Warehouses and small factories move full pallets between receiving, racking and production lines all day. The work ties up a driver, and injuries happen while trucks and people share an aisle. They need a driverless low-lift pallet truck that finds a pallet, picks it up from the floor, carries it to another place and sets it down. People will walk around it, so it must see them and stop. Anyone nearby must be able to stop it by hand, and an attendant must be able to move it a short way. It recharges without help. It works indoors on dry, level concrete with short ramps.

| Target or limit | Value |
|---|---|
| Payload | 1,500 kg, centred 600 mm from the load face, up to 800 mm above the floor |
| Pallet | 1,000 × 1,200 mm, entered from a 1,000 mm end; nothing may stand out at the far end |
| Pallet openings | 100 mm high, from 80 to 400 mm each side of the centre line, with no boards across the floor |
| Pallet clear of the floor | at least 75 mm, reached within 6 s |
| Speed with full load, level | at least 0.8 m/s |
| Ramps with full load | 4% |
| Length, width, height | at most 1,800 × 900 × 1,300 mm |
| Turning radius | at most 1,400 mm |
| Mass with battery | at most 400 kg |
| Running time | 8 h at 20 pallets an hour, 30 m out laden and 30 m back empty |
| Recharge | within 3 h |
| Safety standard | ISO 3691-4 |
| Volume | 300 a year |
| Cost to build | at most €18,000 each, with at most €25,000 of dedicated tooling |

# The design

**What the load does to a 400 kg truck**

The load weighs 14.7 kN and the truck about 3.3 kN. A counterbalanced truck needs no wheels under the load. But with its front wheels 700 mm behind the load's centre and its ballast 300 mm behind them, it needs 1,500 × 700 / 300 = 3,500 kg. The mass limit rules that out, so wheels must stand under the load, inside forks that pass a 100 mm opening.

I set the forks' top at 90 mm and their length at 1,150 mm, which leaves 50 mm of pallet beyond the tips. Each is 170 mm wide, on centres 510 mm apart. That leaves 60 mm to the outer block and 90 mm to the inner one.

**Which way the rollers swing**

As the forks rise, each roller must swing down by the same amount, and it also moves along the floor.

| Arm | Roller, lowered to raised | Load on the drive wheel, raised |
|---|---|---|
| Pivoted behind the roller | x = 668 to 594 mm | about 1.6 kN |
| Pivoted ahead of the roller | x = 668 to 742 mm | about 3.9 kN |

A 4% ramp with 1.5% rolling resistance asks 18.0 kN × 0.055 = 990 N at the tyre. With the forks downhill, about 0.6 kN leaves the drive wheel. The first arm would then need a friction of about 1.0, the second 0.30. I pivot the arm ahead. Raised, the truck would tip only at a load centre of about 920 mm. With all weight taken at 800 mm up, the common centre lies about 180 mm inside the line from drive wheel to roller, so tipping sideways takes about 0.2 g; a 1 m turn at 0.94 m/s takes 0.09 g. Hard stops with so high a load are to be tested.

**One wheel that drives and steers**

Two wheels driven at different speeds need no steering gear. But the fork rollers can't swivel, so the truck can turn only about a point on their axle line. A differential pair turns about its own line, and the rollers would scrub sideways. One steered drive wheel serves any turn, and one bought drive unit costs less than two.

The wheel is unsprung. Its slewing ring hangs from a plate on four 35 mm posts, so the truck stands on three points and the wheel's grip grows with the load. A sprung wheel would grip only as hard as its spring. Two sprung casters, 360 N each, steady the corners.

**Force and torque on each axis**

| Axis | Needed | Available |
|---|---|---|
| Drive wheel, 210 mm | 990 N × 0.105 m = 104 N m on the ramp | 4.14 N m × 35 × 0.93 = 134 N m, peak 300 |
| Steering at standstill | 0.8 × 3,900 N × 0.070 m / 4 = 55 N m | 1.27 N m × 25 × 5 × 0.88 = 140 N m |
| Lift | load and moving steel, 15.8 kN before friction | 16 MPa × 1,257 mm² = 20 kN |
| Load roller | 7.2 kN each | rated 1,000 kg, 9.8 kN |

For the lift I weighed a ball screw against a plunger ram. The screw needs a reducer and a brake, and every floor joint hammers its balls. The ram holds the load on a check valve and takes a stock 0.8 kW power unit, so the cost aim decides for it. It stands in a short mast, where four combined rollers guide the carriage.

**Getting the lift out to the rollers**

Each fork has a bell crank, held to the chassis by two links. As the carriage rises the crank turns, and its 50 mm lever pushes a rod along the fork. A yoke straddles the roller and pushes the arm.

The worst moment comes 10 mm up, where the pallet is met. The rod then carries 7.2 kN × 130 / 29 = 32 kN. A 30 mm rod over the 851 mm between pins buckles at about 114 kN. The rod eye's two 25 mm bushes on a 20 mm pin see 32,000 / (2 × 25 × 20) = 32 MPa, so they are greased. The rod has a 1.5 mm pitch at one end and 3 mm at the other. One turn changes its span by 1.5 mm and the fork's height at the roller by 7 to 8 mm, which levels the forks.

**Seeing, stopping and power**

Two safety scanners look out of the leading face, low down. None looks past the forks, or to where they swing in a tight turn, so travel forks first and tight turns are held to 0.3 m/s. Even then it could run into someone unseen, so each fork tip must also get a safety-rated sensor that detects people ahead and beside it and stops the truck. Whether one fits there and sees past a pallet has to be tested, and it adds cost. If none does, people must be fenced off wherever the truck travels forks first or turns tightly. Depth cameras guide the truck, and sensors in the fork tips and carriage find the pallet. Two stop buttons, the bumper and the scanners feed a safety controller. It cuts the drives, the pump, the brake coil and the lowering valve. The stopping distance, laden and downhill, sets the scanners' fields; it must still be worked out, then tested. A jog stick on the body's sloping panel lets an attendant move the truck.

The duty averages about 230 W: 130 W of electronics, the rest travel and lift. Over 8 h that is 1.8 kWh, so I take a 25.6 V, 100 Ah pack of 2.56 kWh. Two copper contacts low on the left side let it charge at a dock unaided; dock and charger are still to be designed or chosen.

The steered motor's cables hang in a free loop, and the carriage's lead in a second one. Pump and ram base are both fixed, so the pressure hose doesn't flex. If it burst, the load would drop, so a hose-burst valve sits in the ram's port, behind the hose's bolt. Lowering at 20 mm/s sends 1.5 l/min through it, and it shuts at about 4 l/min, or 53 mm/s. Its closing has to be tested with a full load.

**Making 300 a year without press tools**

€25,000 won't pay for stamping dies or casting patterns across this many shapes. The structure is therefore cut, folded and welded.

| Pieces | Material | Process |
|---|---|---|
| Base plate, bulkhead, carriage plate, ribs, lugs, crank plates, yoke cheeks | S355 | laser cut, welded, pin bores reamed in line afterwards |
| Mast channels, yoke blocks, sleeves | S355 | sawn, welded |
| Arm cheeks, cross rib | S355 | plasma cut, welded |
| Forks, heel boxes | S355, cold-forming grade | laser cut, folded, welded |
| Skirt, carriage sides, nose bands | S235 | laser cut, folded or rolled |
| Shell, deck, covers, top housing above its foot | DC01, 2 mm | laser cut, folded or rolled |
| Linkage and ram pins | 42CrMo4 | turned, induction hardened, ground |
| Push rods; rod eyes | 42CrMo4 | turned; milled |
| Ram barrel and base; gland and plunger | S355; C45 | turned, details milled |
| Electronics plate | aluminium 5052 | laser cut, drilled, tapped |
| Charging contacts | copper | turned |

Welding moves plates, which shapes several details. Bores are finished after it, clipped pins have 0.8 mm of end play at each clip, and slotted shims of 0 to 6 mm set the guide rollers' side play.

Drive unit, steering servo, slewing ring, power unit, battery, casters, load rollers, scanners and controllers are bought.

**Order of assembly and service**

1. Weld, ream and coat the frames; press in the bushes.
2. Fit bumper, power unit, posts and scanners to the chassis.
3. Pin the linkage together on the bench, then into the forks.
4. Bring the carriage to the mast, drop the guide rollers down the channels and shim them. Only then tighten the ram's foot, and pin the links.
5. Fit the casters and lower the drive module onto its posts.
6. Fit the electronics, then the shell over everything, with one plug for all its leads.
7. Slide in the battery and close the rear cover.

For service the rear cover comes off with four screws. Behind it are battery, fuses, contactors and isolator. The linkage is greased from below with the forks raised. Only oil holds them up, so each truck must come with a steel stand, 100 mm high, on a 1.3 m handle, which isn't in the model yet. It is pushed in between the empty forks until it meets the chassis. The raised carriage's lower edge is 112 mm up, so the carriage is then lowered by 12 mm, until it rests on the stand with about 1.1 kN. Only then may anyone reach under.

**Check against the brief**

| Target | Verdict |
|---|---|
| 1,500 kg at 600 mm | drive, steering and rollers met as above; the lift has about 4 kN over for friction, to be tested; I estimate up to 120 MPa in the carriage; structure to be tested under overload, and its welds worked out for fatigue at 160 lifts a day |
| Pallet entry | met: 10 mm above the forks, 60 mm at the tighter side |
| 75 mm clear within 6 s | not shown yet: 89 mm at the heel, 84 mm at the far end, less what tyres, linkage and forks give under load, which must be worked out; 100 mm at 20 mm/s takes 5 s, if the 0.5 cm³ pump turns at about 3,000 rpm; both to be tested |
| 0.8 m/s | met body first: 3,000 / 35 rpm on 210 mm gives 0.94 m/s; missed forks first and in tight turns, held to 0.3 m/s |
| 4% ramp | torque met; at the crest about 4 mm of the 12 mm floor clearance is left, before tyres and frame give under load; clearance and grip to be tested |
| Size | met: 1,610 × 796 × 1,178 mm over bumper, tips and antennas |
| Turning radius | met: 1,246 mm about the raised rollers, to the bumper's corner |
| 400 kg | met by estimate, 335 kg; to be weighed |
| 8 h | to be tested; estimate uses 72% of the pack; body first, the 60 m take 64 s of each pallet's 180 s |
| 3 h recharge | to be tested; 100 Ah / 46 A = 2.2 h before the current tapers |
| ISO 3691-4 | missed until the fork-tip sensors are added, as the truck can't see people when it travels forks first or turns tightly; then to be tested |
| Cost | not costed; served by one drive unit, the stock power unit, and cut and folded steel; parts and labour must be priced against €18,000, and welding jigs against €25,000, before release |

Weak spots, the first of them open until you answer:
- Forks-first travel is slow. Is that enough, if the truck only picks up and sets down pallets this way and carries them body first?
- The rollers drop about 4.4 mm less than the lift at the top, so the raised truck leans slightly toward the tips.
- The forks reach 340 mm from the centre line, too wide for an 800 mm pallet whose outer blocks start at 300 mm.

The safety-rated fork-tip sensors aren't yet in the model that follows. They hold up its release, because people could be hurt without them. The forks-first speed waits only for your answer.

design.py (build123d, millimetres) builds the pieces and their assembly, and ends with product, the parts list, where each made piece names the folder of its shop programs. Its other words: bodies: what moves as one, the first standing still; joins: how the copies of a body hold; joints: a tree, each at 0 in the pose drawn; stops: copies that meet at the end of a range; loops: pins that close a linkage; couples: gears, screws, belts and cables; rolls: how it runs on the floor; springs: their two ends; cables: drawn only; order: each copy with the way it comes from, and how far; show: about six seconds of the product at work; along: threaded on before the wire is fixed; carries: the load of its use; yearly: how many are made in a year; spec: the ratings, loads, sizes and flows of such a product; drives: what moves each axis; tools: tool points with their payload; unit: two parts of one bought reducer or screw. Part 1 of 4:

FILE: design.py
"""Autonomous pallet jack, 1,500 kg: a steered drive wheel, a ram in a short mast, and push rods that swing the fork rollers down and forward.

x points to the fork tips from the carriage face, y runs across, z rises from the floor.
"""

import math
from functools import cache

from build123d import *


# ---------------------------------------------------------------- body
SKIN = 2
EDGE_BREAK = 0.3  # on cut edges that a hand meets: large blanks are brushed on both sides, small pieces are tumbled
BODY_HALF, BODY_REAR, BODY_FRONT, BODY_CORNER = 375, -437, -57, 60
SHELL_FOOT, DECK_Z = 125, 959
SLOPE_X, SLOPE = -290, 50
RECESS_HALF, RECESS_LIP = 235, -50
HATCH_X, HATCH_Z = -300, 688  # service opening behind the blue cover
CRANK_WAY_HALF, CRANK_WAY_Z = 325, 260  # opening for the cranks behind the carriage
COVER_X, COVER_Z, COVER_NOTCH = -255, (124, 714), (-293, 159)
SHELL_SCREW_X, SHELL_SCREW_Z = -273, 143
COVER_FOOT_SCREWS, COVER_HEAD_SCREWS = ([(s * y, z) for s in (-1, 1)] for y, z in ((110, SHELL_SCREW_Z), (260, 702)))
CUP_D, CUP_DEPTH, CUP_FLANGE, CUP_R, CUP_HOLE = 78, 24, 110, 4, 50  # the isolator's handle lies sunk in it, 5 behind the cover's face
LIGHT_X, LIGHT_Z, LIGHT_H, LIGHT_T = -290, 761, 15, 3
LIGHT_BOND = 1  # an elastic bond of clear foam tape lets the acrylic grow and shrink on the steel
BUMPER_Z, BUMPER_H, BUMPER_T, BUMPER_BEAD = 93, 30, 25, (13, 4)
SKIRT_T, SKIRT_FRONT = 6, -55
CLEARANCE = 12  # under skirt and carriage
APRON_HALF, CHASSIS_RIB_RISE = 160, (-135, 60)  # the front wall's half width, and the lower edge of the ribs behind it
SKIRT_RISE = ((-180, CLEARANCE), (-290, 21), (-377, 37))
SKIRT_TAIL_Z = 42
HOUSING_REAR, HOUSING_STEP, HOUSING_FRONT, HOUSING_TOP = -187, -129, -55, 1028
HOUSING_HALF, MAST_HALF, FOOT_HALF, FOOT_T, HOUSING_LIP_Z = 161, 128, 200, 4, 845
FOOT_SCREWS = [(-158, s * 183) for s in (-1, 1)]
CAMERA_Z, WINDOW, CAMERA_X = 992, (90, 24), (-165, -78)
CAMERA_WAY = (-182, 110)  # rear edge and half width of the deck's opening
PATH_LENS, PATH_TILT, PATH_WINDOW_Z, PATH_BRACKET_T = (-423, 745), 30, 734, 3  # the camera in the leading face sees from level to 59 degrees down
ANTENNAS = [(-215, s * 340) for s in (-1, 1)]
CEILING_EYE = (-238, 0)
FAN_AT, FAN_PITCH, FAN_T, FAN_GUARD_T, SOUNDER_AT, KEY_AT = (-215, 790), 71.5, 25, 1.6, (-215, 880), (-275, 880)  # on the far side

# controls: to the operator's right, and up the slope from its top edge
SCREEN_AT, SCREEN, SCREEN_CUT = (0, -111), (280, 188), (250, 160)
SCREEN_SCREWS = [(a * 133, b * 60) for a in (-1, 1) for b in (-1, 1)]
STOPS = [(s * 305, -106) for s in (1, -1)]
JOG_AT, START_AT, RESET_AT = (225, -101), (-225, -124), (-225, -90)
BUTTON_HOLE = 22.3  # IEC 60947-5-1 mounting hole

# ---------------------------------------------------------------- chassis
BASE_Z, BASE_T, BASE_FRONT, WELL_R = 150, 12, -78, 142
BASE_TOP = BASE_Z + BASE_T
BULKHEAD_X, BULKHEAD_T, BULKHEAD_HALF = -124, 6, 365
BULKHEAD_BACK = BULKHEAD_X - BULKHEAD_T
CHANNEL_W, CHANNEL_H, CHANNEL_T = 65, 30, 6
MAST_X, MAST_FRONT, MAST_INNER = BULKHEAD_X + CHANNEL_W / 2, BULKHEAD_X + CHANNEL_W, MAST_HALF - CHANNEL_H
MAST_COVER_Z, MAST_SCREW_Y, MAST_SCREW_Z = 560, 116, (720, 880)
HEAD_SCREWS = [(-108, s * 70) for s in (-1, 1)]
CASTER_X, CASTER_Y, CASTER_TRAIL, CASTER_D = -306, 286, 18, 100
CASTER_BOLTS = [(a * 38, b * 52) for a in (-1, 1) for b in (-1, 1)]
DROOP, BUMP, CASTER_HEAD_Z, SLIDER, SPRING_D, SPRING_WIRE = 4, 12, 114, (32, 24), 26, 3.6
SCANNER_X, SCANNER_Y, SCANNER_W, SCANNER_SCREWS = -405, 222, 60, [(0, -20), (0, 20)]
SCAN_SILL, SCAN_LINTEL, SCAN_WAY = BUMPER_Z + BUMPER_H / 2 + BUMPER_BEAD[1], 148, (166, 315)  # open from outside; the windows (116 to 143) lie under the 200 of ISO 3691-4's lying test piece
HOOD_Z, HOOD_FOOT_Z, HOOD_T, HOOD_HALF, HOOD_FOOT, HOOD_L = 193, 172, 3, 34, 60, 40
LEVEL_SCREWS, LEVEL_NUT = [(-12, -50), (12, -50), (0, 50)], 5.2  # a hood stands on three screws, between nuts that level the scan plane
FLANK_X, FLANK_Z, FLANK, FLANK_SLOT, FLANK_SCREW = -205, 118, (40, 20, 38), (40, 12), 14  # a sensor looks out of each flank, through the gap over the bumper
BATTERY_AT, BATTERY, CLAMP_SCREW = (-278, 297), (240, 134, 400), (12, 634)
TRAY_Z, TRAY_T, TRAY_REAR, TRAY_LEG_X, TRAY_LEG_T = 205, 3, -90, (-325, -225), 6
BATTERY_TOP = TRAY_Z + TRAY_T + BATTERY[2]
PLUG_AT, PLUG, PLUG_IN, PLUG_BARB = (-65, -45), (55, 27, 60), 20, 0.7
POLES, POLE_D, POLE_H, CAN_PIN = [(14, 0), (-14, 0)], 11, 14, (0, -8)  # plus and minus
PUMP_AT, PUMP_BOLT = (-192, -300, 380), 30
CHARGE_X, CHARGE_Z, CHARGE_PITCH, CHARGE_SCREW, CHARGE_T = -135, 50, 50, 55, 12
CONTACT_L, CONTACT_NUT, LUG_PALM, LUG_L = 39, 6.8, 2, 36
SWITCH_Y, SWITCH_Z = 150, (191, 359)  # each trips 4 from its end of the lift
LOOP_Y, LOOP_Z, LOOP_SLOT = -182, 590, (70, 22)
RISER, RISER_SLOT = (-143, 346), (34, 16)
BUMPER_SCREW_X, BUMPER_SCREW_Y, BUMPER_LEAD_X = (-330, -130), (-200, 0, 200), -95

# ---------------------------------------------------------------- carriage and forks
LIFT = 100
CARRIAGE_TOP, CARRIAGE_T, CARRIAGE_BACK = 577, 8, -43
CARRIAGE_HALF, CARRIAGE_FOOT, SHOULDER_Z, HIP_Z, RIM_T = 290, 375, 322, 195, 6
PALLET_SLOT, PALLET_Z, PALLET_SCREW_Y = (180, 16), 142, 70
CROSS_RIB_Z, CROSS_RIB_T, CROSS_RIB_BACK = 160, 20, -55
BRACKET_Y, BRACKET_T, GUIDE_Z, GUIDE_BOLT = 145, 10, (225, 531), 20
APRON_GAP = 4  # under the brackets' feet, so that the lowered carriage stands on its ram alone
GUIDE_FLANGE, GUIDE_FLANGE_T, GUIDE_PLAY, SHIM_T, REST_D, REST_L, REST_X = 58, 12, 0.5, 3, 6, 20, 10  # shims of 0 to 6 set the side play after welding
# Closed boxes lead each fork's moment into its roller bracket. At 1,500 kg they, the plate and the cross rib carry up to about 120 MPa, and the rims 70.
BOX_TOP, BOX_VENT, INNER_BACK, INNER_T, OUTER_BACK, OUTER_T = 280, 8, CROSS_RIB_BACK, 6, -40, 5
JUNCTION_AT, JUNCTION_SCREW = (-33, 420), 34
FORK_L, FORK_W, FORK_Y, FORK_TOP, FORK_T = 1150, 170, 255, 90, 6
FORK_UNDER = FORK_TOP - FORK_T
TAPER_X, NOSE_R, NOSE_T, NOSE_Z = 912, 32, 3, (56, 65)
FORK_EDGE = ((330, 29), (520, 37), (740, 53))
ROLLER_WINDOW = (80, 100)
RIB_Y, RIB_T, RIB_END, RIB_Z = 46, 10, 270, 28
PIVOT_RIB_X, NOSE_RIB_T, NOSE_RIB_X = (560, 930), 12, (830, 1040)
YOKE_X, YOKE_Z = (400, 782), (25, 55)
TIP_EYE_Z, HOLDER_X = 74, 1118
LEAD_D, LEAD_OFF, HEEL_LEAD_Z, FORK_CLIP_X, HEEL_CLIP_Y = 3, 3.5, 100, (60, 310, 556, 870), 80

# ---------------------------------------------------------------- linkage in x and z
# Each rod joins a short lever of its crank to a short lever of its arm, so it rises inside the fork: rod and yoke never lie more than 83 under the fork's top.
# The rollers drop by the lift (to within 0.5 up to 75 of it, and 4.4 less at the top), and run forward to x = 742.
# At 1,500 kg a rod carries 32 kN where a pallet is met at 10 of lift (32 MPa on its greased bushes, and on the crank's) and 9 kN at travel height.
ROLLER, ROLLER_D, ROLLER_W, BEARING_W = (668, 40), 80, 85, 14
SPACER = (25, 21, ROLLER_W - 2 * BEARING_W)
ARM_PIVOT, LEVER_PIN, ARM_KNEE, ARM_WEB_AT = (800, 66), (765, 40), (725, 64), (728, 66)
ROCKER, ROD_PIN, CRANK_PIN, ANCHOR = (-48, 92), (-86, 59), (-184, 126), (-149, 180)
PIN_D, BUSH_D, BUSH_L, CRANK_BUSH_L, SLEEVE_D, PLAY, PRESS, LEAD_IN = 20, 23, 25, 30, 32, 0.04, 0.05, 0.5
LOCK_D, LOCK_L, LOCK_IN, LOCK_SEAT = 5, 12, 5, (5.2, 6.1)  # a set screw stands in a hole of each pin, and keeps it from turning and from walking
LOCKS = {CRANK_PIN: (170, 18), ANCHOR: (270, 18), ROCKER: (225, 28), ROD_PIN: (270, 19), ROLLER: (270, 17), LEVER_PIN: (0, 17), ARM_PIVOT: (270, 17)}  # angle from +x, and distance to the plate's edge
NIPPLE_D, NIPPLE_THREAD, NIPPLES = 6, 4, {ROCKER: 175, LEVER_PIN: 205, ARM_PIVOT: 275}  # they are greased from below, with the forks raised
CHEEK_Y, CHEEK_T, YOKE_Y, YOKE_T, WEB_T = 51.5, 15, 65, 10, 10  # 1 of side play between welded neighbours
PIVOT_RIB_Y, PIVOT_RIB_T = YOKE_Y, YOKE_T  # the yoke's cheeks run under the fork's ribs, and one pin serves both
CRANK_Y, CRANK_T, CRANK_R, CRANK_HOLLOW, CRANK_WEB_AT = 34, 12, (22, 18, 19), (82, 90, 80), (-136, 98)
LINK_T, LUG_Y, LUG_T, LINK_WAY_X, LINK_WAY_HALF = 10, 22, 12, -196, 68
SHORT_GRIP, CRANK_GRIP = 2 * LUG_Y + LUG_T, 2 * RIB_Y + RIB_T
CRANK_GAP, ARM_GAP, YOKE_GAP = 2 * CRANK_Y - CRANK_T, 2 * CHEEK_Y - CHEEK_T, 2 * YOKE_Y - YOKE_T
FLUSH_PINS = {"Rocker pin": (RIB_Y, RIB_T), "Rod pin": (CRANK_Y, CRANK_T), "Arm pin": (CHEEK_Y, CHEEK_T), "Pivot pin": (YOKE_Y, YOKE_T)}  # middle and thickness of the plates that hold each
EYE_R, EYE_L, EYE_THREAD, REAR_EYE_W = 16, 55, 30, CRANK_GAP - 2
ROD_D, ROD_L, ROD_STUD, ROD_THREAD, ROD_ENGAGED, TOMMY_D, TOMMY_Z = 30, 490, 50, 45, 25, 6, 15
REAR_THREAD, FRONT_THREAD = (20, 1.5), (24, 3)  # one turn of a rod changes its span by 1.5, and the lowered fork's height at the roller by 8
YOKE_BLOCK, YOKE_THREAD, YOKE_WEB_AT = (35, 70), 30, (595, 42)
ROD_START, LINK_L = EYE_L - ROD_ENGAGED, math.dist(CRANK_PIN, ANCHOR)
BLOCK_START = ROD_START + ROD_L - ROD_ENGAGED

# ---------------------------------------------------------------- ram
RAM_D, RAM_BORE, PLUNGER_D, GLAND_THREAD, GLAND_SEAT = 60, 50, 40, 55, 50.4
RAM_BASE_H, RAM_SPIGOT, PORT_H, PORT_FLAT, RAM_BOLT = 40, 5, 26, 28, 18
PORT_D, PORT_PITCH, PORT_CORE, OIL_WAY = 13.16, 1.337, 11.8, 10  # G1/4
PORT_THREAD, BURST_L, OIL_X = 27, 14, 6  # the port holds the burst valve behind the banjo's bolt, so the oil way stands off the ram's axis
OIL_GROOVE = (8, 3)  # it lets the oil under the plunger where this stands on the base
BARREL_L, GLAND_IN, GLAND_H, GLAND_FLATS, GLAND_FLAT_H = 148, 33, 24, 55, 12
GLAND_GROOVES = ((43, -15, 10), (48, 5, 6), (46, 17, 4), (43, 21, 3))  # diameter, height, width: guide band, U-cup, wiper, and the mouth for its lip
ORING_GROOVE = (47.2, -30, 2.6)
PLUNGER_L, PLUNGER_EYE, PLUNGER_FLAT, PLUNGER_EYE_W = 225, 205, 46, 31
NECK_D, NECK_CONE = 38, (171, 176)  # the eye's flats lie inside the seals' lips, which ride up a cone
PLUNGER_Z = BASE_TOP + RAM_BASE_H + RAM_SPIGOT
GLAND_Z = BASE_TOP + RAM_BASE_H + BARREL_L

# ---------------------------------------------------------------- drive and steering
STEER_X, WHEEL_D, WHEEL_W, WHEEL_PCD = -285, 210, 70, 64
BEVEL_Y, GEARBOX_TOP, MOTOR_D, MOTOR_TOP = 72, 262, 128, 460
TURNTABLE_T, TURNTABLE_R, TURNTABLE_BOLT_R, RING_BOLT_R, RACE_BOLT_R = 12, 117, 78, 106, 81
RING_Z, RING_H = GEARBOX_TOP + TURNTABLE_T, 26
PLATE_Z, PLATE_T = RING_Z + 30, 12
PLATE_TOP = PLATE_Z + PLATE_T
MODULE, RING_TEETH, PINION_TEETH, BACKLASH, PINION_ANGLE = 2.5, 100, 20, 0.3, 235
PINION_Z, PINION_H, PINION_BORE, KEY_W, KEYWAY_W, KEYWAY_TO = 277, 24, 20, 6, 6.05, 12.8  # DIN 6885 keyway, D10
GEARMOTOR_BOLT_R, PLATE_HALF, GUARD_Y, GUARD_Z, GUARD_SCREW_Y = 50, 146, (-156, -62), 264, (-112, -74)
PINION_WASHER = (30, 6.4, 1.5)
STOP_R, STOP_ANGLE, STOP_D, STOP_L = 139, 108, 18, 53
RACE_PILOT, GEARMOTOR_PILOT, PILOT_PLAY = 142, 60, 0.2  # they hold the gears' distance to 0.3, and so their backlash between 0.1 and 0.5
POST_X, POST_Y, POST_D, POST_SPIGOT, POST_STUD = 60, 200, 35, 22, 42

# ---------------------------------------------------------------- electrics
PANEL_Z, PANEL, PANEL_T = 795, (690, 280), 8
PANEL_SCREWS = [(0, PANEL_Z), *((a * 333, PANEL_Z + b * 126) for a in (-1, 1) for b in (-1, 1)), (210, 462)]
TONGUES = ((222, 64, 448), (-158, 542), (-200, 590))  # they reach down into the service opening: edges in y, and lower edge
UNITS = {  # y and z of the middle; width, height, depth; columns and rows of terminals
    "Isolator": (186, 605, 66, 110, 48, 1, 2),
    "Main fuse": (126, 605, 40, 110, 34, 1, 2),
    "Charge contactor": (70, 605, 60, 110, 62, 2, 2),
    "Main contactor": (4, 605, 60, 110, 62, 2, 2),
    "Pump contactor": (-62, 605, 60, 110, 62, 2, 2),
    "Pump fuse": (-110, 605, 24, 84, 22, 1, 2),
    "Steering fuse": (-140, 605, 24, 84, 22, 1, 2),
    "Converter fuse": (186, 497, 24, 84, 22, 1, 2),
    "Charge fuse": (126, 497, 24, 84, 22, 1, 2),
    "Dock fuse": (84, 497, 24, 84, 22, 1, 2),
    "Loom socket": (-262, 640, 120, 84, 36, 0, 0),
    "Supply diodes": (260, 725, 50, 90, 26, 2, 2),
    "Precharge unit": (160, 725, 60, 100, 36, 2, 2),
    "Traction drive": (20, 725, 160, 124, 58, 6, 2),
    "Steering drive": (-130, 725, 120, 124, 42, 4, 2),
    "Converter": (275, 862, 80, 120, 38, 3, 3),
    "Safety controller": (185, 862, 90, 120, 70, 4, 5),
    "Vehicle controller": (87, 862, 100, 120, 42, 3, 3),
    "Vision computer": (-31, 862, 130, 120, 54, 3, 2),
    "Router": (-140, 862, 70, 120, 30, 2, 3),
}
HANDLE_D, LOOM_PLUG = 48, (112, 52, 44)
BOARD_AT, BOARD, BOARD_R, BOARD_T, STANDOFF_L = (-252, 862), (130, 100), 3, 1.6, 16
BOARD_HOLES = [(a * 60, b * 45) for a in (-1, 1) for b in (-1, 1)]
BOARD_SOCKETS = {
    **{name: (-45 + 18 * k, -42) for k, name in enumerate(("light", "fan", "sounder", "valve", "pump", "charge"))},
    "supply": (-45, 42), "can": (-28, 42), "low": (-12, 42), "high": (4, 42), "home": (20, 42), "carriage": (41, 42),
}

UP, DOWN, FORE, AFT, NEAR, FAR = (0, 0, 1), (0, 0, -1), (1, 0, 0), (-1, 0, 0), (0, -1, 0), (0, 1, 0)
SIDES = (-1, 1)
LOW, HIGH = (Align.CENTER, Align.CENTER, Align.MIN), (Align.CENTER, Align.CENTER, Align.MAX)
CLEAR = {3: 3.4, 4: 4.5, 5: 5.5, 6: 6.6, 8: 9, 10: 11, 12: 13.5, 20: 21}
CORNER_X, CORNER_Y = BODY_REAR + BODY_CORNER, BODY_HALF - BODY_CORNER
SIN, COS = math.sin(math.radians(SLOPE)), math.cos(math.radians(SLOPE))
CONSOLE = Plane((SLOPE_X, 0, DECK_Z), x_dir=NEAR, z_dir=(-SIN, 0, COS))


# ================================================================ sketches and features
def at(x, y, z, way=UP, across=None):
    """A place whose z axis points this way."""
    return Location(Plane((x, y, z), x_dir=across, z_dir=way))


def polar(radius, angle):
    return radius * math.cos(math.radians(angle)), radius * math.sin(math.radians(angle))


def bolt_circle(radius, count, start=0):
    return [polar(radius, start + 360 * k / count) for k in range(count)]


def square(half):
    return [(a * half, b * half) for a in SIDES for b in SIDES]


def outline(corners, plane=Plane.XY):
    """A polygon of corners (u, v) or (u, v, radius)."""
    points = [c[:2] for c in corners]
    clockwise = sum(a[0] * b[1] - a[1] * b[0] for a, b in zip(points, points[1:] + points[:1])) < 0
    with BuildSketch(plane) as sketch:
        Polygon(*(points[::-1] if clockwise else points), align=None)
        for u, v, radius in sorted((c for c in corners if len(c) > 2), key=lambda c: c[2]):
            fillet(sketch.vertices().sort_by_distance((u, v, 0))[0], radius)
    return sketch.sketch


def mirrored(half):
    """The corners of one half and of its image across the second axis."""
    return [*half, *((-c[0], *c[1:]) for c in half[::-1])]


def strip(points, radii, t, plane=Plane.XY):
    """The section of a bent sheet: one face follows the points, the metal lies to their left, the radii are inside ones."""
    face = [Vector(*p) for p in points]
    ways = [(b - a).normalized() for a, b in zip(face, face[1:])]
    left = [Vector(-w.Y, w.X) for w in ways]
    back = [face[0] + left[0] * t, *(p + (a + b) * (t / (1 + a.dot(b))) for p, a, b in zip(face[1:], left, left[1:])), face[-1] + left[-1] * t]
    outer = [a.cross(b).Z > 0 for a, b in zip(ways, ways[1:])]
    one = [(p.X, p.Y, r + t * o) for p, r, o in zip(face[1:], radii, outer)]
    other = [(p.X, p.Y, r + t * (not o)) for p, r, o in zip(back[1:], radii, outer)]
    return outline([points[0], *one, points[-1], (back[-1].X, back[-1].Y), *other[::-1], (back[0].X, back[0].Y)], plane)


def wrap(out, t, front, z):
    """The section of a band of thickness t round the body's rear, whose outer face stands this far off the shell."""
    rear, half = BODY_REAR - out, BODY_HALF + out
    return strip([(front, half), (rear, half), (rear, -half), (front, -half)], [BODY_CORNER + out - t] * 2, t, Plane.XY.offset(z))


def lever(*bosses):
    """Round bosses (u, v, radius), listed anticlockwise and joined by their tangents."""
    with BuildSketch() as sketch:
        with BuildLine():
            normals = [math.degrees(math.atan2(b[1] - a[1], b[0] - a[0]) - math.acos((a[2] - b[2]) / math.dist(a[:2], b[:2]))) for a, b in zip(bosses, bosses[1:] + bosses[:1])]
            for k, (a, b) in enumerate(zip(bosses, bosses[1:] + bosses[:1])):
                CenterArc(a[:2], a[2], normals[k - 1], (normals[k] - normals[k - 1]) % 360)
                Line(Vector(a[:2]) + polar(a[2], normals[k]), Vector(b[:2]) + polar(b[2], normals[k]))
        make_face()
    return sketch.sketch


def gear(teeth, thinned):
    """A 20 degree involute spur gear with a tooth on +x."""
    pitch = MODULE * teeth / 2
    base, root, tip = pitch * math.cos(math.radians(20)), pitch - 1.25 * MODULE, pitch + MODULE
    involute = lambda r: math.degrees(math.tan(a := math.acos(base / r)) - a)
    half = lambda r: 90 / teeth - math.degrees(thinned / 2 / pitch) + involute(pitch) - involute(r)
    neck = root + 0.3 * MODULE
    start = max(base, neck)
    middle, foot, step = 0.6 * start + 0.4 * tip, half(start) + math.degrees(0.25 * MODULE / root), 360 / teeth
    with BuildSketch() as sketch:
        with BuildLine():
            for a in (step * k for k in range(teeth)):
                for s in SIDES:
                    ThreePointArc(*(polar(r, a + s * half(r)) for r in (start, middle, tip)))
                    if start > neck:
                        Line(polar(start, a + s * half(start)), polar(neck, a + s * half(start)))
                    RadiusArc(polar(neck, a + s * half(start)), polar(root, a + s * foot), s * -0.38 * MODULE)
                Line(polar(tip, a - half(tip)), polar(tip, a + half(tip)))
                Line(polar(root, a + foot), polar(root, a + step - foot))
        make_face()
    return sketch.sketch


def holes(d, *centres):
    """Round holes in the sketch at hand."""
    with Locations(*centres):
        Circle(d / 2, mode=Mode.SUBTRACT)


def bores(d, depth, *places):
    """Holes in the part at hand, each from its place down that place's z axis."""
    with Locations(*places):
        Cylinder(d / 2, depth, align=HIGH, mode=Mode.SUBTRACT)


def bosses(d, height, *places):
    with Locations(*places):
        Cylinder(d / 2, height, align=LOW)


def slant(angle):
    """A way in x and z."""
    u, v = polar(1, angle)
    return Vector(u, 0, v)


def lock_mouth(point):
    """Where the set screw of this pin enters the edge of a plate that stands on y = 0."""
    angle, edge = LOCKS[point]
    return at(*(Vector(point[0], 0, point[1]) + slant(angle) * edge), slant(angle))


def lock_holes(*points):
    for point in points:
        bores(LOCK_D, LOCKS[point][1] + 2, lock_mouth(point) * Pos(0, 0, 2))


def lead_ins(builder, *sizes):
    """A chamfer at both mouths of the reamed holes of these diameters."""
    chamfer([e for e in builder.edges().filter_by(GeomType.CIRCLE) if e.is_closed and round(2 * e.radius, 2) in sizes], LEAD_IN)


def break_edges(builder, t, size):
    """A chamfer on both rims of the outline and windows of a sheet this thick; holes that screws and controls cover stay as cut."""
    if size:
        narrow = lambda face: 2 * face.area < 1.05 * t * sum(e.length for e in face.edges())
        cuts, skins = ([e for face in builder.faces() if narrow(face) == cut for e in face.edges()] for cut in (True, False))
        covered = lambda e: e.geom_type == GeomType.CIRCLE and e.is_closed and e.radius < CUP_D / 2
        chamfer([e for e in skins if e in cuts and not covered(e)], size)


def block(xs, ys, zs, mode=Mode.ADD):
    with Locations((min(xs), min(ys), min(zs))):
        Box(abs(xs[1] - xs[0]), abs(ys[1] - ys[0]), abs(zs[1] - zs[0]), align=Align.MIN, mode=mode)


def turned(profile):
    """A part revolved about z from corners (diameter, height) or (diameter, height, radius)."""
    with BuildPart() as part:
        revolve(outline([(c[0] / 2, *c[1:]) for c in profile], Plane.XZ), Axis.Z)
    return part.part


def tube(outer, bore, length, lead=0):
    """A ring on z = 0, with a lead-in on all four edges."""
    with BuildPart() as part:
        Cylinder(outer / 2, length, align=LOW)
        Hole(bore / 2)
        if lead:
            chamfer(part.edges().filter_by(GeomType.CIRCLE), lead)
    return part.part


# ================================================================ shell and covers
def under_slope(x):
    """The height of the deck's underside on the slope."""
    return DECK_Z - (SLOPE_X - x) * SIN / COS - SKIN / COS


SHELL_PLAN = [(BULKHEAD_X + 1, RECESS_HALF), (RECESS_LIP, RECESS_HALF), (BODY_FRONT, BODY_HALF), (BODY_REAR, BODY_HALF)]
FAN_HOLES = [(FAN_AT[0] + u, FAN_AT[1] + v) for u, v in square(FAN_PITCH / 2)]


@cache
def make_shell(edge_break=EDGE_BREAK):
    radii = [SKIN, SKIN, BODY_CORNER - SKIN]
    with BuildPart() as shell:
        extrude(strip([*SHELL_PLAN, *((x, -y) for x, y in SHELL_PLAN[::-1])], radii + radii[::-1], SKIN, Plane.XY.offset(SHELL_FOOT)), amount=DECK_Z - SKIN - SHELL_FOOT)
        # the top edge follows the deck's underside, cut square to the sheet
        knee = SLOPE_X + SKIN * math.tan(math.radians(SLOPE / 2))
        extrude(outline([(CORNER_X, under_slope(CORNER_X)), (knee, DECK_Z - SKIN, SKIN), (knee + 9, DECK_Z - SKIN), (knee + 9, DECK_Z), (CORNER_X, DECK_Z)], Plane.XZ), amount=BODY_HALF + 1, both=True, mode=Mode.SUBTRACT)
        edge = lambda s: under_slope(CORNER_X - (BODY_CORNER - SKIN * SIN * s) * s)
        for side in SIDES:
            fans = []
            for angle in range(0, 91, 9):
                c, s = polar(1, angle)
                inner, outer = (Vector(CORNER_X - r * s, side * (CORNER_Y + r * c)) for r in (BODY_CORNER - 6, BODY_CORNER + 4))
                fans.append(Face(Wire.make_polygon([inner + (0, 0, edge(s)), outer + (0, 0, edge(s)), outer + (0, 0, DECK_Z), inner + (0, 0, DECK_Z)])))
            loft(fans, mode=Mode.SUBTRACT)
        block((BODY_REAR - 4, BODY_REAR + 6), (-CORNER_Y, CORNER_Y), (edge(1), DECK_Z), Mode.SUBTRACT)
        extrude(outline([(BODY_REAR - 1, 0), (HATCH_X, 0), (HATCH_X, HATCH_Z, 10), (BODY_REAR - 1, HATCH_Z)], Plane.XZ), amount=BODY_HALF + 1, both=True, mode=Mode.SUBTRACT)
        block((BULKHEAD_X, 0), (-CRANK_WAY_HALF, CRANK_WAY_HALF), (0, CRANK_WAY_Z), Mode.SUBTRACT)
        with BuildSketch(Plane.XZ):  # side screws, and slots for the light strip
            with Locations((SHELL_SCREW_X, SHELL_SCREW_Z)):
                Circle(CLEAR[6] / 2)
            with Locations((LIGHT_X - 38, LIGHT_Z)):
                SlotOverall(64, 6)
        extrude(amount=BODY_HALF + 1, both=True, mode=Mode.SUBTRACT)
        with BuildSketch(Plane.YZ.offset(BODY_REAR)):
            with Locations((0, LIGHT_Z)), GridLocations(150, 0, 4, 1):
                SlotOverall(138, 6)
            with Locations(*COVER_HEAD_SCREWS):
                Circle(8.7 / 2)  # for M6 clinch nuts
            with Locations((0, PATH_WINDOW_Z)):
                RectangleRounded(*WINDOW, 6)
        extrude(amount=SKIN, mode=Mode.SUBTRACT)
        with BuildSketch(Plane.XZ.offset(-BODY_HALF)):  # fan grille, sounder and key switch
            with Locations(FAN_AT), GridLocations(0, 10, 1, 6):
                SlotOverall(60, 6)
            with Locations(*FAN_HOLES):
                Circle(CLEAR[4] / 2)
            with Locations(SOUNDER_AT, KEY_AT):
                Circle(BUTTON_HOLE / 2)
        extrude(amount=SKIN, mode=Mode.SUBTRACT)
        break_edges(shell, SKIN, edge_break)
    return shell.part


@cache
def make_deck(edge_break=EDGE_BREAK):
    run = (SLOPE_X - BODY_REAR) / COS
    with BuildPart() as deck:
        extrude(strip([(RECESS_LIP, DECK_Z), (SLOPE_X, DECK_Z), (BODY_REAR, DECK_Z - run * SIN)], [SKIN], SKIN, Plane.XZ), amount=BODY_HALF, both=True)
        half = [(CAMERA_WAY[0], CAMERA_WAY[1], 5), (BULKHEAD_X, CAMERA_WAY[1]), (BULKHEAD_X, RECESS_HALF), (RECESS_LIP, RECESS_HALF, 2 * SKIN), (BODY_FRONT, BODY_HALF, 2 * SKIN), (BODY_FRONT - 9, BODY_HALF), (BODY_FRONT - 9, BODY_HALF + 5), (0, BODY_HALF + 5)]
        extrude(outline([*half, *((c[0], -c[1], *c[2:]) for c in half[::-1])], Plane.XY.offset(DECK_Z)), amount=-SKIN, mode=Mode.SUBTRACT)
        bores(6.7, SKIN, *((*p, DECK_Z) for p in ANTENNAS))  # SMA bulkhead sockets
        bores(CLEAR[4], SKIN, *((*p, DECK_Z) for p in FOOT_SCREWS))
        bores(40.5, SKIN, (*CEILING_EYE, DECK_Z))
        with BuildSketch(CONSOLE):
            for side in SIDES:  # the slope meets the round corners in ellipses
                with Locations((side * CORNER_Y, BODY_CORNER / COS - run)):
                    Rectangle(BODY_CORNER + 5, BODY_CORNER / COS + 5, align=(Align.MIN if side > 0 else Align.MAX, Align.MAX))
                    Ellipse(BODY_CORNER, BODY_CORNER / COS, mode=Mode.SUBTRACT)
            with Locations(SCREEN_AT):
                RectangleRounded(*SCREEN_CUT, 4)
                with Locations(*SCREEN_SCREWS):
                    Circle(CLEAR[4] / 2)
            with Locations(*STOPS, JOG_AT, START_AT, RESET_AT):
                Circle(BUTTON_HOLE / 2)
        extrude(amount=-SKIN, mode=Mode.SUBTRACT)
        break_edges(deck, SKIN, edge_break)
    return deck.part


@cache
def make_blue_cover(edge_break=EDGE_BREAK):
    with BuildPart() as cover:
        extrude(wrap(SKIN, SKIN, COVER_X, COVER_Z[0]), amount=COVER_Z[1] - COVER_Z[0])
        block((COVER_NOTCH[0], COVER_X), (-BODY_HALF - SKIN, BODY_HALF + SKIN), (COVER_Z[0], COVER_NOTCH[1]), Mode.SUBTRACT)
        corners = cover.edges().filter_by(Axis.Y).group_by(Axis.X)[-1]
        fillet(corners.group_by(Axis.Z)[-1], 5)
        with BuildSketch(Plane.YZ.offset(BODY_REAR)):  # the isolator's cup, air inlet, screws and the scanners' openings
            with Locations(UNITS["Isolator"][:2]):
                Circle(CUP_D / 2 + 2)
            with Locations((0, 590)), GridLocations(130, 16, 2, 5):
                SlotOverall(110, 6)
            with Locations(*COVER_FOOT_SCREWS, *COVER_HEAD_SCREWS):
                Circle(CLEAR[6] / 2)
            with Locations(*((s * (SCAN_WAY[0] + SCAN_WAY[1] - 8) / 2, SCAN_LINTEL) for s in SIDES)):
                RectangleRounded(SCAN_WAY[1] - SCAN_WAY[0] + 4, SCAN_LINTEL - SCAN_SILL, 5, align=(Align.CENTER, Align.MAX))
        extrude(amount=-SKIN, mode=Mode.SUBTRACT)
        break_edges(cover, SKIN, edge_break)
    return cover.part


@cache
def make_isolator_cup():
    """Its floor steadies the far end of the isolator's extension."""
    with BuildPart() as cup:
        revolve(strip([(CUP_FLANGE / 2, CUP_DEPTH), (CUP_D / 2, CUP_DEPTH), (CUP_D / 2, 0), (CUP_HOLE / 2, 0)], [CUP_R] * 2, SKIN, Plane.XZ), Axis.Z)
    return cup.part


@cache
def make_scanner_hood():
    """It bridges a notch of the base plate, and the scanner hangs from it."""
    section = mirrored([(-HOOD_FOOT, HOOD_FOOT_Z), (-HOOD_HALF, HOOD_FOOT_Z), (-HOOD_HALF, HOOD_Z)])
    with BuildPart() as hood:
        extrude(strip(section, [HOOD_T] * 4, HOOD_T, Plane.YZ), amount=HOOD_L / 2, both=True)
        bores(CLEAR[4], HOOD_T, *((*p, HOOD_Z + HOOD_T) for p in SCANNER_SCREWS))
        bores(16, HOOD_T, (0, 0, HOOD_Z + HOOD_T))  # for the scanner's plug
        bores(CLEAR[6], HOOD_T, *((*p, HOOD_FOOT_Z + HOOD_T) for p in LEVEL_SCREWS))
    return hood.part


@cache
def make_light_diffuser():
    with BuildPart() as diffuser:
        extrude(wrap(LIGHT_BOND + LIGHT_T, LIGHT_T, LIGHT_X, LIGHT_Z - LIGHT_H / 2), amount=LIGHT_H)
    return diffuser.part


@cache
def make_diffuser_tape():
    with BuildPart() as tape:
        extrude(wrap(LIGHT_BOND, LIGHT_BOND, LIGHT_X, LIGHT_Z - LIGHT_H / 2), amount=LIGHT_H)
    return tape.part


@cache
def make_light_strip():
    with BuildPart() as leds:
        extrude(wrap(-SKIN, 3, LIGHT_X, LIGHT_Z - 6), amount=12)
    return leds.part


SKIRT_HALF, SKIRT_REAR = BODY_HALF - SKIN, BODY_REAR + SKIN
BUMPER_HOLES = [*(((x, s * SKIRT_HALF, BUMPER_Z), (0, -s, 0)) for s in SIDES for x in BUMPER_SCREW_X), *(((SKIRT_REAR, y, BUMPER_Z), FORE) for y in BUMPER_SCREW_Y)]


@cache
def make_bumper():
    wide, high = BUMPER_BEAD
    outer = lambda t: lambda e: abs(e.center().Y) > SKIRT_HALF + t - 1 or e.center().X < SKIRT_REAR - t + 1 or e.geom_type == GeomType.CIRCLE and e.radius > BODY_CORNER
    with BuildPart() as bumper:
        extrude(wrap(BUMPER_T - SKIN, BUMPER_T, SKIRT_FRONT + 1, BUMPER_Z - BUMPER_H / 2), amount=BUMPER_H)
        fillet(bumper.edges().group_by(Axis.Z)[-1].filter_by(outer(BUMPER_T)), 4)
        fillet(bumper.edges().group_by(Axis.Z)[0].filter_by(outer(BUMPER_T)), 3)
        extrude(wrap(wide - SKIN, wide, SKIRT_FRONT + 1, BUMPER_Z + BUMPER_H / 2), amount=high)
        fillet(bumper.edges().group_by(Axis.Z)[-1].filter_by(outer(wide)), high - 0.5)
        bores(5, 10, *(at(*p, way) for p, way in BUMPER_HOLES))
    return bumper.part


@cache
def make_housing_wall(edge_break=EDGE_BREAK):
    half = [(HOUSING_FRONT - SKIN, MAST_HALF), (HOUSING_STEP, MAST_HALF), (HOUSING_STEP, HOUSING_HALF), (HOUSING_REAR, HOUSING_HALF)]
    with BuildPart() as wall:
        extrude(strip([*half, *((x, -y) for x, y in half[::-1])], [SKIN] * 6, SKIN, Plane.XY.offset(DECK_Z + FOOT_T)), amount=HOUSING_TOP - SKIN - DECK_Z - FOOT_T)
        with BuildSketch(Plane.YZ.offset(HOUSING_REAR)):
            with Locations((0, CAMERA_Z)):
                RectangleRounded(*WINDOW, 6)
        extrude(amount=SKIN, mode=Mode.SUBTRACT)
        break_edges(wall, SKIN, edge_break)
    return wall.part


@cache
def make_housing_lid(edge_break=EDGE_BREAK):
    half = [(HOUSING_FRONT, MAST_HALF), (HOUSING_STEP, MAST_HALF, SKIN), (HOUSING_STEP, HOUSING_HALF, 2 * SKIN), (HOUSING_REAR, HOUSING_HALF, 2 * SKIN)]
    with BuildPart() as lid:
        extrude(outline([*half, *((c[0], -c[1], *c[2:]) for c in half[::-1])], Plane.XY.offset(HOUSING_TOP)), amount=-SKIN)
        break_edges(lid, SKIN, edge_break)
    return lid.part


@cache
def make_housing_front():
    with BuildPart() as front:
        with BuildSketch(Plane.YZ.offset(HOUSING_FRONT)):
            add(outline(mirrored([(MAST_HALF, HOUSING_LIP_Z, 4), (MAST_HALF, HOUSING_TOP - SKIN)])))
            holes(CLEAR[5], *((s * MAST_SCREW_Y, MAST_SCREW_Z[1]) for s in SIDES))
            with Locations((0, CAMERA_Z)):
                RectangleRounded(*WINDOW, 6, mode=Mode.SUBTRACT)
        extrude(amount=-SKIN)
    return front.part


@cache
def make_housing_foot(edge_break=EDGE_BREAK):
    front, rear = HOUSING_FRONT - SKIN, HOUSING_REAR - 4
    half = [(CAMERA_WAY[0], CAMERA_WAY[1], 5), (front, CAMERA_WAY[1]), (front, MAST_HALF), (BULKHEAD_X, MAST_HALF), (BULKHEAD_X, FOOT_HALF, 4), (rear, FOOT_HALF, 4)]
    with BuildPart() as foot:
        with BuildSketch(Plane.XY.offset(DECK_Z)):
            add(outline([*half, *((c[0], -c[1], *c[2:]) for c in half[::-1])]))
            holes(4, *FOOT_SCREWS)
        extrude(amount=FOOT_T)
        break_edges(foot, FOOT_T, edge_break)
    return foot.part


@cache
def make_camera_window():
    with BuildPart() as pane:
        with BuildSketch():
            RectangleRounded(WINDOW[0] + 14, WINDOW[1] + 14, 4)
        extrude(amount=SKIN)
    return pane.part


@cache
def make_mast_cover(edge_break=EDGE_BREAK):
    with BuildPart() as cover:
        with BuildSketch(Plane.YZ.offset(MAST_FRONT)):
            add(outline(mirrored([(MAST_HALF, MAST_COVER_Z, 4), (MAST_HALF, DECK_Z - 1, 4)])))
            holes(CLEAR[5], *((s * MAST_SCREW_Y, z) for s in SIDES for z in MAST_SCREW_Z))
        extrude(amount=SKIN)
        break_edges(cover, SKIN, edge_break)
    return cover.part


# ================================================================ controls and antennas, each on its panel at z = 0
@cache
def make_screen():
    with BuildPart() as screen:
        with BuildSketch():
            RectangleRounded(*SCREEN, 6)
        extrude(amount=8)
        chamfer(screen.faces().sort_by(Axis.Z)[-1].edges(), 1)
        with Locations((0, 0, 8)):
            Box(SCREEN[0] - 24, SCREEN[1] - 12, 1.5, align=HIGH, mode=Mode.SUBTRACT)
        with BuildSketch():
            RectangleRounded(SCREEN_CUT[0] - 2, SCREEN_CUT[1] - 2, 4)
        extrude(amount=-30)
        bores(4, 6, *(at(*p, 0, DOWN) for p in SCREEN_SCREWS))
    return screen.part


@cache
def make_screen_glass():
    with BuildPart() as glass:
        with Locations((0, 0, 6.5)):
            Box(SCREEN[0] - 24, SCREEN[1] - 12, 2, align=LOW)
    return glass.part


STEM = [(0, -36), (19, -36), (19, -16), (22, -16), (22, 0)]  # the M22 stem and contact block of a panel control


@cache
def make_stop_switch():
    with BuildPart() as switch:
        add(turned([*STEM, (32, 0), (32, 1.5), (29, 1.5), (29, 13, 1), (0, 13)]))
        with Locations((0, 0, 3)), PolarLocations(15, 12):
            Cylinder(1.5, 10, align=LOW, mode=Mode.SUBTRACT)
    return switch.part


@cache
def make_stop_button():
    return turned([(0, 13), (35, 13), (35, 30, 2), (47, 32), (47, 36, 1.5), (34, 39), (0, 39)])


@cache
def make_push_button():
    return turned([*STEM, (29, 0), (29, 12, 1.5), (0, 12)])


@cache
def make_button_cap():
    return turned([(0, 12), (23, 12), (23, 14, 1), (0, 14)])


@cache
def make_key_switch():
    with BuildPart() as switch:
        add(turned([*STEM, (29, 0), (29, 10, 1.5), (18, 10), (18, 12), (0, 12)]))
        block((-1, 1), (-4.5, 4.5), (4, 12), Mode.SUBTRACT)
    return switch.part


@cache
def make_jog_stick():
    return turned([*STEM, (28, 0), (24, 3), (24, 15, 1), (9, 15), (7, 28), (0, 28)])


@cache
def make_jog_knob():
    with BuildPart() as knob:
        with Locations((0, 0, 37)):
            Sphere(10)
        split(bisect_by=Plane.XY.offset(28))
    return knob.part


@cache
def make_sounder():
    return turned([(0, -24), (22, -24), (22, 0), (29, 0), (29, 6, 2), (8, 6), (8, 3), (0, 3)])


@cache
def make_ceiling_camera():
    return turned([(0, -36), (36, -36), (36, -16), (40, -16), (40, 0), (58, 0), (54, 1.5), (28, 1.5), (28, -1), (0, -1)])


@cache
def make_ceiling_lens():
    return turned([(0, -1), (28, -1), (28, 1), (0, 2)])


@cache
def make_antenna():
    with BuildPart() as antenna:
        add(turned([(0, -14), (6.35, -14), (6.35, 0), (12, 0), (12, 12), (13, 12), (13, 15), (10, 15), (10, 34), (0, 34)]))
        for z, rear, front, half in ((33, -11, 9, 6), (222, -8, 3, 3)):
            with BuildSketch(Plane.XY.offset(z)):
                add(outline([(rear, 0), (rear + 4, -half), (front, -half), (front, half), (rear + 4, half)]))
        loft()
        extrude(outline([(-12, 222), (10, 206), (10, 225), (-12, 225)], Plane.XZ), amount=7, both=True, mode=Mode.SUBTRACT)
        extrude(outline([(-4, 69), (5, 59), (4, 108), (-3, 114)], Plane.XZ), amount=7, both=True, mode=Mode.SUBTRACT)
    return antenna.part


# ================================================================ chassis weldment
FORKS = [s * FORK_Y for s in SIDES]
POSTS = [(a * POST_X, b * POST_Y) for a in SIDES for b in SIDES]  # about the steering axis
CASTERS = [(CASTER_X, s * CASTER_Y) for s in SIDES]
CASTER_PLATES = [Location((x, y, 0), (0, 0, -45 * s)) for (x, y), s in zip(CASTERS, SIDES)]
CASTER_HOLES = [tuple((plate * Pos(*p)).position)[:2] for plate in CASTER_PLATES for p in CASTER_BOLTS]
SCANNERS = [Location((SCANNER_X, s * SCANNER_Y, 0), (0, 0, 90 - 90 * s)) for s in SIDES]  # both look out of the leading face

SCANNER_HOLES, LEVEL_HOLES = ([tuple((scanner * Pos(*p)).position)[:2] for scanner in SCANNERS for p in points] for points in (SCANNER_SCREWS, LEVEL_SCREWS))
FLANK_Y = SKIRT_HALF - SKIRT_T - 1 - FLANK[1] / 2
FLANK_HOLES = [(FLANK_X + a * FLANK_SCREW, s * FLANK_Y) for s in SIDES for a in SIDES]
RAM_HOLES = [(MAST_X, s * RAM_BOLT) for s in SIDES]
CLAMP_HOLES = [(BATTERY_AT[1] + s * CLAMP_SCREW[0], CLAMP_SCREW[1]) for s in SIDES]
PUMP_HOLES = [(PUMP_AT[1] + s * PUMP_BOLT, PUMP_AT[2]) for s in SIDES]


@cache
def make_skirt(edge_break=EDGE_BREAK):
    level, _, heel = SKIRT_RISE
    tail = (SKIRT_REAR + 2 * SKIRT_T, SKIRT_TAIL_Z)
    with BuildPart() as skirt:
        extrude(wrap(-SKIN, SKIRT_T, SKIRT_FRONT, CLEARANCE), amount=BASE_TOP - CLEARANCE)
        with BuildSketch(Plane.XZ):
            with BuildLine():
                ThreePointArc(*SKIRT_RISE)
                TangentArc(tail, heel, tangent=(1, 0))
                Polyline(tail, (BODY_REAR, SKIRT_TAIL_Z), (BODY_REAR, 0), (level[0], 0), level)
            make_face()
        extrude(amount=BODY_HALF, both=True, mode=Mode.SUBTRACT)
        for s in SIDES:  # for the scanners
            block((BODY_REAR, SKIRT_REAR + SKIRT_T), (s * SCAN_WAY[0], s * (SCAN_WAY[1] - 3)), (SCAN_SILL, BASE_TOP), Mode.SUBTRACT)
        with BuildSketch(Plane.XZ), Locations((FLANK_X, FLANK_Z)):
            SlotOverall(*FLANK_SLOT)
        extrude(amount=BODY_HALF, both=True, mode=Mode.SUBTRACT)
        block((BODY_FRONT - 5, 0), (-BODY_HALF, BODY_HALF), (SHELL_FOOT - 2, BASE_TOP), Mode.SUBTRACT)
        bores(6, SKIRT_T, *(at(SHELL_SCREW_X, s * SKIRT_HALF, SHELL_SCREW_Z, (0, s, 0)) for s in SIDES), *(at(SKIRT_REAR, *p, AFT) for p in COVER_FOOT_SCREWS))
        bores(CLEAR[5], SKIRT_T, *(at(*p, -Vector(way)) for p, way in BUMPER_HOLES))
        bores(8, SKIRT_T, at(BUMPER_LEAD_X, SKIRT_HALF, BUMPER_Z, FAR))
        bores(26, SKIRT_T, *(at(CHARGE_X + s * CHARGE_PITCH / 2, SKIRT_HALF, CHARGE_Z, FAR) for s in SIDES))
        bores(5, SKIRT_T, *(at(CHARGE_X + s * CHARGE_SCREW, SKIRT_HALF, CHARGE_Z, FAR) for s in SIDES))
        break_edges(skirt, SKIRT_T, edge_break)
    return skirt.part


@cache
def make_apron():
    with BuildPart() as apron:
        extrude(outline(mirrored([(APRON_HALF, CLEARANCE), (APRON_HALF, BASE_Z)]), Plane.YZ.offset(MAST_FRONT)), amount=-SKIRT_T)
    return apron.part


@cache
def make_chassis_rib(edge_break=EDGE_BREAK):
    """Beside the wheel well: it carries the mast's moment back to the wheels."""
    front, rear, (knee, tail) = MAST_FRONT - SKIRT_T, SKIRT_REAR + SKIRT_T, CHASSIS_RIB_RISE
    with BuildPart() as rib:
        extrude(outline([(front, CLEARANCE), (front, BASE_Z), (rear, BASE_Z), (rear, tail), (knee, CLEARANCE)], Plane.XZ), amount=SKIRT_T / 2, both=True)
        break_edges(rib, SKIRT_T, edge_break)
    return rib.part


@cache
def make_base_plate():
    half = [(MAST_FRONT, MAST_HALF + 6, 4), (BASE_FRONT, MAST_HALF + 6, 6), (BASE_FRONT, SKIRT_HALF - SKIRT_T), (SKIRT_REAR + SKIRT_T, SKIRT_HALF - SKIRT_T, BODY_CORNER - SKIN - SKIRT_T)]
    with BuildPart() as base:
        with BuildSketch(Plane.XY.offset(BASE_Z)):
            add(outline([*half, *((c[0], -c[1], *c[2:]) for c in half[::-1])]))
            holes(2 * WELL_R, (STEER_X, 0))
            with Locations((SKIRT_REAR, 0)):
                Rectangle(80, 140, mode=Mode.SUBTRACT)
            with Locations(RISER):
                SlotOverall(*RISER_SLOT, rotation=90, mode=Mode.SUBTRACT)
            with Locations(*((LINK_WAY_X, y) for y in FORKS)):  # for the cranks and links
                RectangleRounded(-LINK_WAY_X, 2 * LINK_WAY_HALF, 4, align=(Align.MIN, Align.CENTER), mode=Mode.SUBTRACT)
            with Locations(*SCANNERS):
                RectangleRounded(SCANNER_W + 6, SCANNER_W + 6, 6, mode=Mode.SUBTRACT)
            holes(6, *LEVEL_HOLES)
            holes(4, *FLANK_HOLES)
            holes(POST_SPIGOT, *((STEER_X + x, y) for x, y in POSTS))
            holes(10, *CASTER_HOLES)
            holes(CLEAR[8], *RAM_HOLES)
        extrude(amount=BASE_T)
    return base.part


@cache
def make_bulkhead(edge_break=EDGE_BREAK):
    with BuildPart() as bulkhead:
        with BuildSketch(Plane.YZ.offset(BULKHEAD_BACK)):
            add(outline(mirrored([(BULKHEAD_HALF, BASE_TOP), (BULKHEAD_HALF, DECK_Z - 4, 20)])))
            holes(6, *CLAMP_HOLES, *PANEL_SCREWS)
            holes(12, *((SWITCH_Y, z) for z in SWITCH_Z))
            holes(CLEAR[10], *PUMP_HOLES)
            holes(28, (0, BASE_TOP + PORT_H))
            with Locations((LOOP_Y, LOOP_Z)):
                SlotOverall(*LOOP_SLOT, rotation=90, mode=Mode.SUBTRACT)
        extrude(amount=BULKHEAD_T)
        break_edges(bulkhead, BULKHEAD_T, edge_break)
    return bulkhead.part


@cache
def make_mast_channel(side=1):
    """Upright on the outside of its web, open toward this side."""
    w, h, t = CHANNEL_W / 2, side * CHANNEL_H, side * CHANNEL_T
    with BuildPart() as channel:
        extrude(outline(mirrored([(w, 0), (w, h), (w - CHANNEL_T, h), (w - CHANNEL_T, t)])), amount=DECK_Z - BASE_TOP)
        bores(5, CHANNEL_T, *(at(w, side * (MAST_SCREW_Y - MAST_INNER), z - BASE_TOP, FORE) for z in MAST_SCREW_Z))
    return channel.part


@cache
def make_mast_head():
    with BuildPart() as head:
        with BuildSketch(Plane.XY.offset(DECK_Z)):
            with Locations((MAST_X, 0)):
                Rectangle(CHANNEL_W, 2 * MAST_INNER)
            holes(5, *HEAD_SCREWS)
        extrude(amount=-CHANNEL_T)
    return head.part


@cache
def make_anchor_lug():
    """On top of the base plate, where the reamer and the pin pass over the skirt."""
    top, heel = ANCHOR[1] + 20, LINK_WAY_X - 14
    with BuildPart() as lug:
        with BuildSketch(Plane.XZ):
            add(outline([(BULKHEAD_BACK, BASE_TOP), (BULKHEAD_BACK, top), (ANCHOR[0] - 18, top, 15), (heel, BASE_TOP + 12, 4), (heel, BASE_TOP)]))
            holes(PIN_D, ANCHOR)
        extrude(amount=LUG_T / 2, both=True)
        lead_ins(lug, PIN_D)
        lock_holes(ANCHOR)
    return lug.part


@cache
def make_battery_tray():
    """Open at the rear, so that the battery slides out; it ends ahead of the scanner."""
    long, wide = BATTERY[0] / 2 + TRAY_T + 0.5, BATTERY[1] / 2 + TRAY_T + 0.5
    with BuildPart() as tray:
        extrude(strip([(TRAY_REAR, 0), (long, 0), (long, 28)], [TRAY_T], TRAY_T, Plane.XZ), amount=wide - 14, both=True)
        extrude(strip([(-wide, 28), (-wide, 0), (wide, 0), (wide, 28)], [TRAY_T] * 2, TRAY_T, Plane.YZ.offset(TRAY_REAR)), amount=long - 14 - TRAY_REAR)
    return tray.part


@cache
def make_tray_leg():
    with BuildPart() as leg:
        with BuildSketch(Plane.YZ):
            Rectangle(BATTERY[1] - 10, TRAY_Z - BASE_TOP, align=(Align.CENTER, Align.MIN))
        extrude(amount=TRAY_LEG_T / 2, both=True)
    return leg.part


@cache
def make_battery_clamp():
    """A strap that holds the battery down, and hooks over its rear edge."""
    rear = BATTERY_AT[0] - BATTERY[0] / 2
    with BuildPart() as clamp:
        extrude(strip([(rear, BATTERY_TOP - 25), (rear, BATTERY_TOP), (BULKHEAD_BACK, BATTERY_TOP), (BULKHEAD_BACK, CLAMP_SCREW[1] + 12)], [TRAY_T] * 2, TRAY_T, Plane.XZ.offset(-BATTERY_AT[1])), amount=22, both=True)
        bores(CLEAR[6], TRAY_T, *(at(BULKHEAD_BACK, y, z, FORE) for y, z in CLAMP_HOLES))
    return clamp.part


# ================================================================ carriage and forks
CARRIAGE_EDGE = [(CARRIAGE_FOOT, CLEARANCE), (CARRIAGE_FOOT, HIP_Z), (CARRIAGE_HALF, SHOULDER_Z), (CARRIAGE_HALF, CARRIAGE_TOP - RIM_T)]
NOSE_X = FORK_L - NOSE_R


def nose(half, radius, start=TAPER_X):
    """The corners of the fork's tip in plan: two slants from this half width toward a round end of this radius."""
    reach = NOSE_X - start
    slant = math.atan2(half, reach) - math.asin(radius / math.hypot(half, reach))
    return [(start, -half), (start + half / math.tan(slant), 0), (start, half)]


@cache
def make_carriage_plate(edge_break=EDGE_BREAK):
    foot, hip, shoulder, _ = CARRIAGE_EDGE
    way = FORK_W / 2 - FORK_T - 1
    half = [(FORK_Y - way, CLEARANCE), (FORK_Y - way, FORK_UNDER, FORK_T), (FORK_Y + way, FORK_UNDER, FORK_T), (FORK_Y + way, CLEARANCE), foot, (*hip, 2 * RIM_T), (*shoulder, RIM_T), (CARRIAGE_HALF, CARRIAGE_TOP)]
    with BuildPart() as plate:
        with BuildSketch(Plane.YZ):
            add(outline(mirrored(half)))
            with Locations((0, PALLET_Z)):
                SlotOverall(*PALLET_SLOT, mode=Mode.SUBTRACT)
        extrude(amount=-CARRIAGE_T)
        break_edges(plate, CARRIAGE_T, edge_break)
    return plate.part


@cache
def make_carriage_side(edge_break=EDGE_BREAK):
    with BuildPart() as rim:
        extrude(strip(CARRIAGE_EDGE, [RIM_T] * 2, RIM_T, Plane.YZ), amount=(-CARRIAGE_T - CARRIAGE_BACK) / 2, both=True)
        break_edges(rim, RIM_T, edge_break)
    return rim.part


@cache
def make_carriage_cap():
    half = [(-CARRIAGE_T, CARRIAGE_HALF), (CARRIAGE_BACK, CARRIAGE_HALF), (CARRIAGE_BACK, RECESS_HALF - 8), (-95, RECESS_HALF - 8, 8), (-95, BRACKET_Y), (CARRIAGE_BACK, BRACKET_Y, 10)]
    with BuildPart() as cap:
        extrude(outline([*half, *((c[0], -c[1], *c[2:]) for c in half[::-1])], Plane.XY.offset(CARRIAGE_TOP)), amount=-RIM_T)
    return cap.part


@cache
def make_cross_rib():
    with BuildPart() as rib:
        with BuildSketch(Plane.XY.offset(CROSS_RIB_Z)):
            with Locations((-CARRIAGE_T, 0)):
                Rectangle(-CARRIAGE_T - CROSS_RIB_BACK, 2 * BRACKET_Y, align=(Align.MAX, Align.CENTER))
            holes(CLEAR[5], *((-26, s * PALLET_SCREW_Y) for s in SIDES))
        extrude(amount=CROSS_RIB_T)
    return rib.part


INNER_BOX, OUTER_BOX = (FORK_Y - RIB_Y - RIB_T / 2 - BRACKET_Y - BRACKET_T, INNER_BACK, INNER_T), (2 * RIB_Y - RIB_T, OUTER_BACK, OUTER_T)


@cache
def make_heel_box(length, back, t):
    """A channel that the carriage plate closes, between a roller bracket and a fork's rib or between the fork's ribs."""
    low, top = CROSS_RIB_Z, BOX_TOP - 6
    with BuildPart() as box:
        extrude(strip([(-CARRIAGE_T, top), (back, top), (back, low), (-CARRIAGE_T, low)], [t] * 2, t, Plane.XZ), amount=length / 2, both=True)
        bores(BOX_VENT, t, at(back, 0, (low + top) / 2, AFT))
    return box.part


GUIDE_HOLES = [(MAST_X + u, z + v) for z in GUIDE_Z for u, v in square(GUIDE_BOLT)]
REST_HOLES = [(MAST_X + s * REST_X, z - (GUIDE_FLANGE + REST_D) / 2) for z in GUIDE_Z for s in SIDES]  # a guide's flange rests on two pins while its screws are started
JUNCTION_HOLES = [(JUNCTION_AT[0], JUNCTION_AT[1] + s * JUNCTION_SCREW) for s in SIDES]


@cache
def make_roller_bracket():
    rear, foot, low, high = BULKHEAD_X + 3, BASE_Z + APRON_GAP, *GUIDE_Z
    with BuildPart() as bracket:
        with BuildSketch(Plane.XZ):
            add(outline([(-CARRIAGE_T, foot), (-CARRIAGE_T, CARRIAGE_TOP - RIM_T), (rear, CARRIAGE_TOP - RIM_T), (rear, high - 40, 6), (-58, high - 55, 15), (-58, low + 115, 60), (-80, low + 55, 30), (rear, low + 40, 6), (rear, low - 40, 6),
                         (INNER_BACK - 18, low - 40, 6), (INNER_BACK - 10, foot, 6)]))
            holes(CLEAR[8], *GUIDE_HOLES)
            holes(REST_D, *REST_HOLES)
            holes(4, *JUNCTION_HOLES)
        extrude(amount=BRACKET_T / 2, both=True)
    return bracket.part


@cache
def make_ram_lug():
    z, low, top = PLUNGER_Z + PLUNGER_EYE, CROSS_RIB_Z + CROSS_RIB_T, CARRIAGE_TOP - RIM_T
    with BuildPart() as lug:
        with BuildSketch(Plane.XZ):
            add(outline([(-CARRIAGE_T, low), (-CARRIAGE_T, top), (CARRIAGE_BACK, top), (CARRIAGE_BACK, z + 45, 10), (MAST_X - 24, z + 24, 18), (MAST_X - 24, z - 24, 18), (CARRIAGE_BACK, z - 24, 10), (CARRIAGE_BACK, low)]))
            holes(PIN_D, (MAST_X, z))
        extrude(amount=LUG_T / 2, both=True)
        lead_ins(lug, PIN_D)
    return lug.part
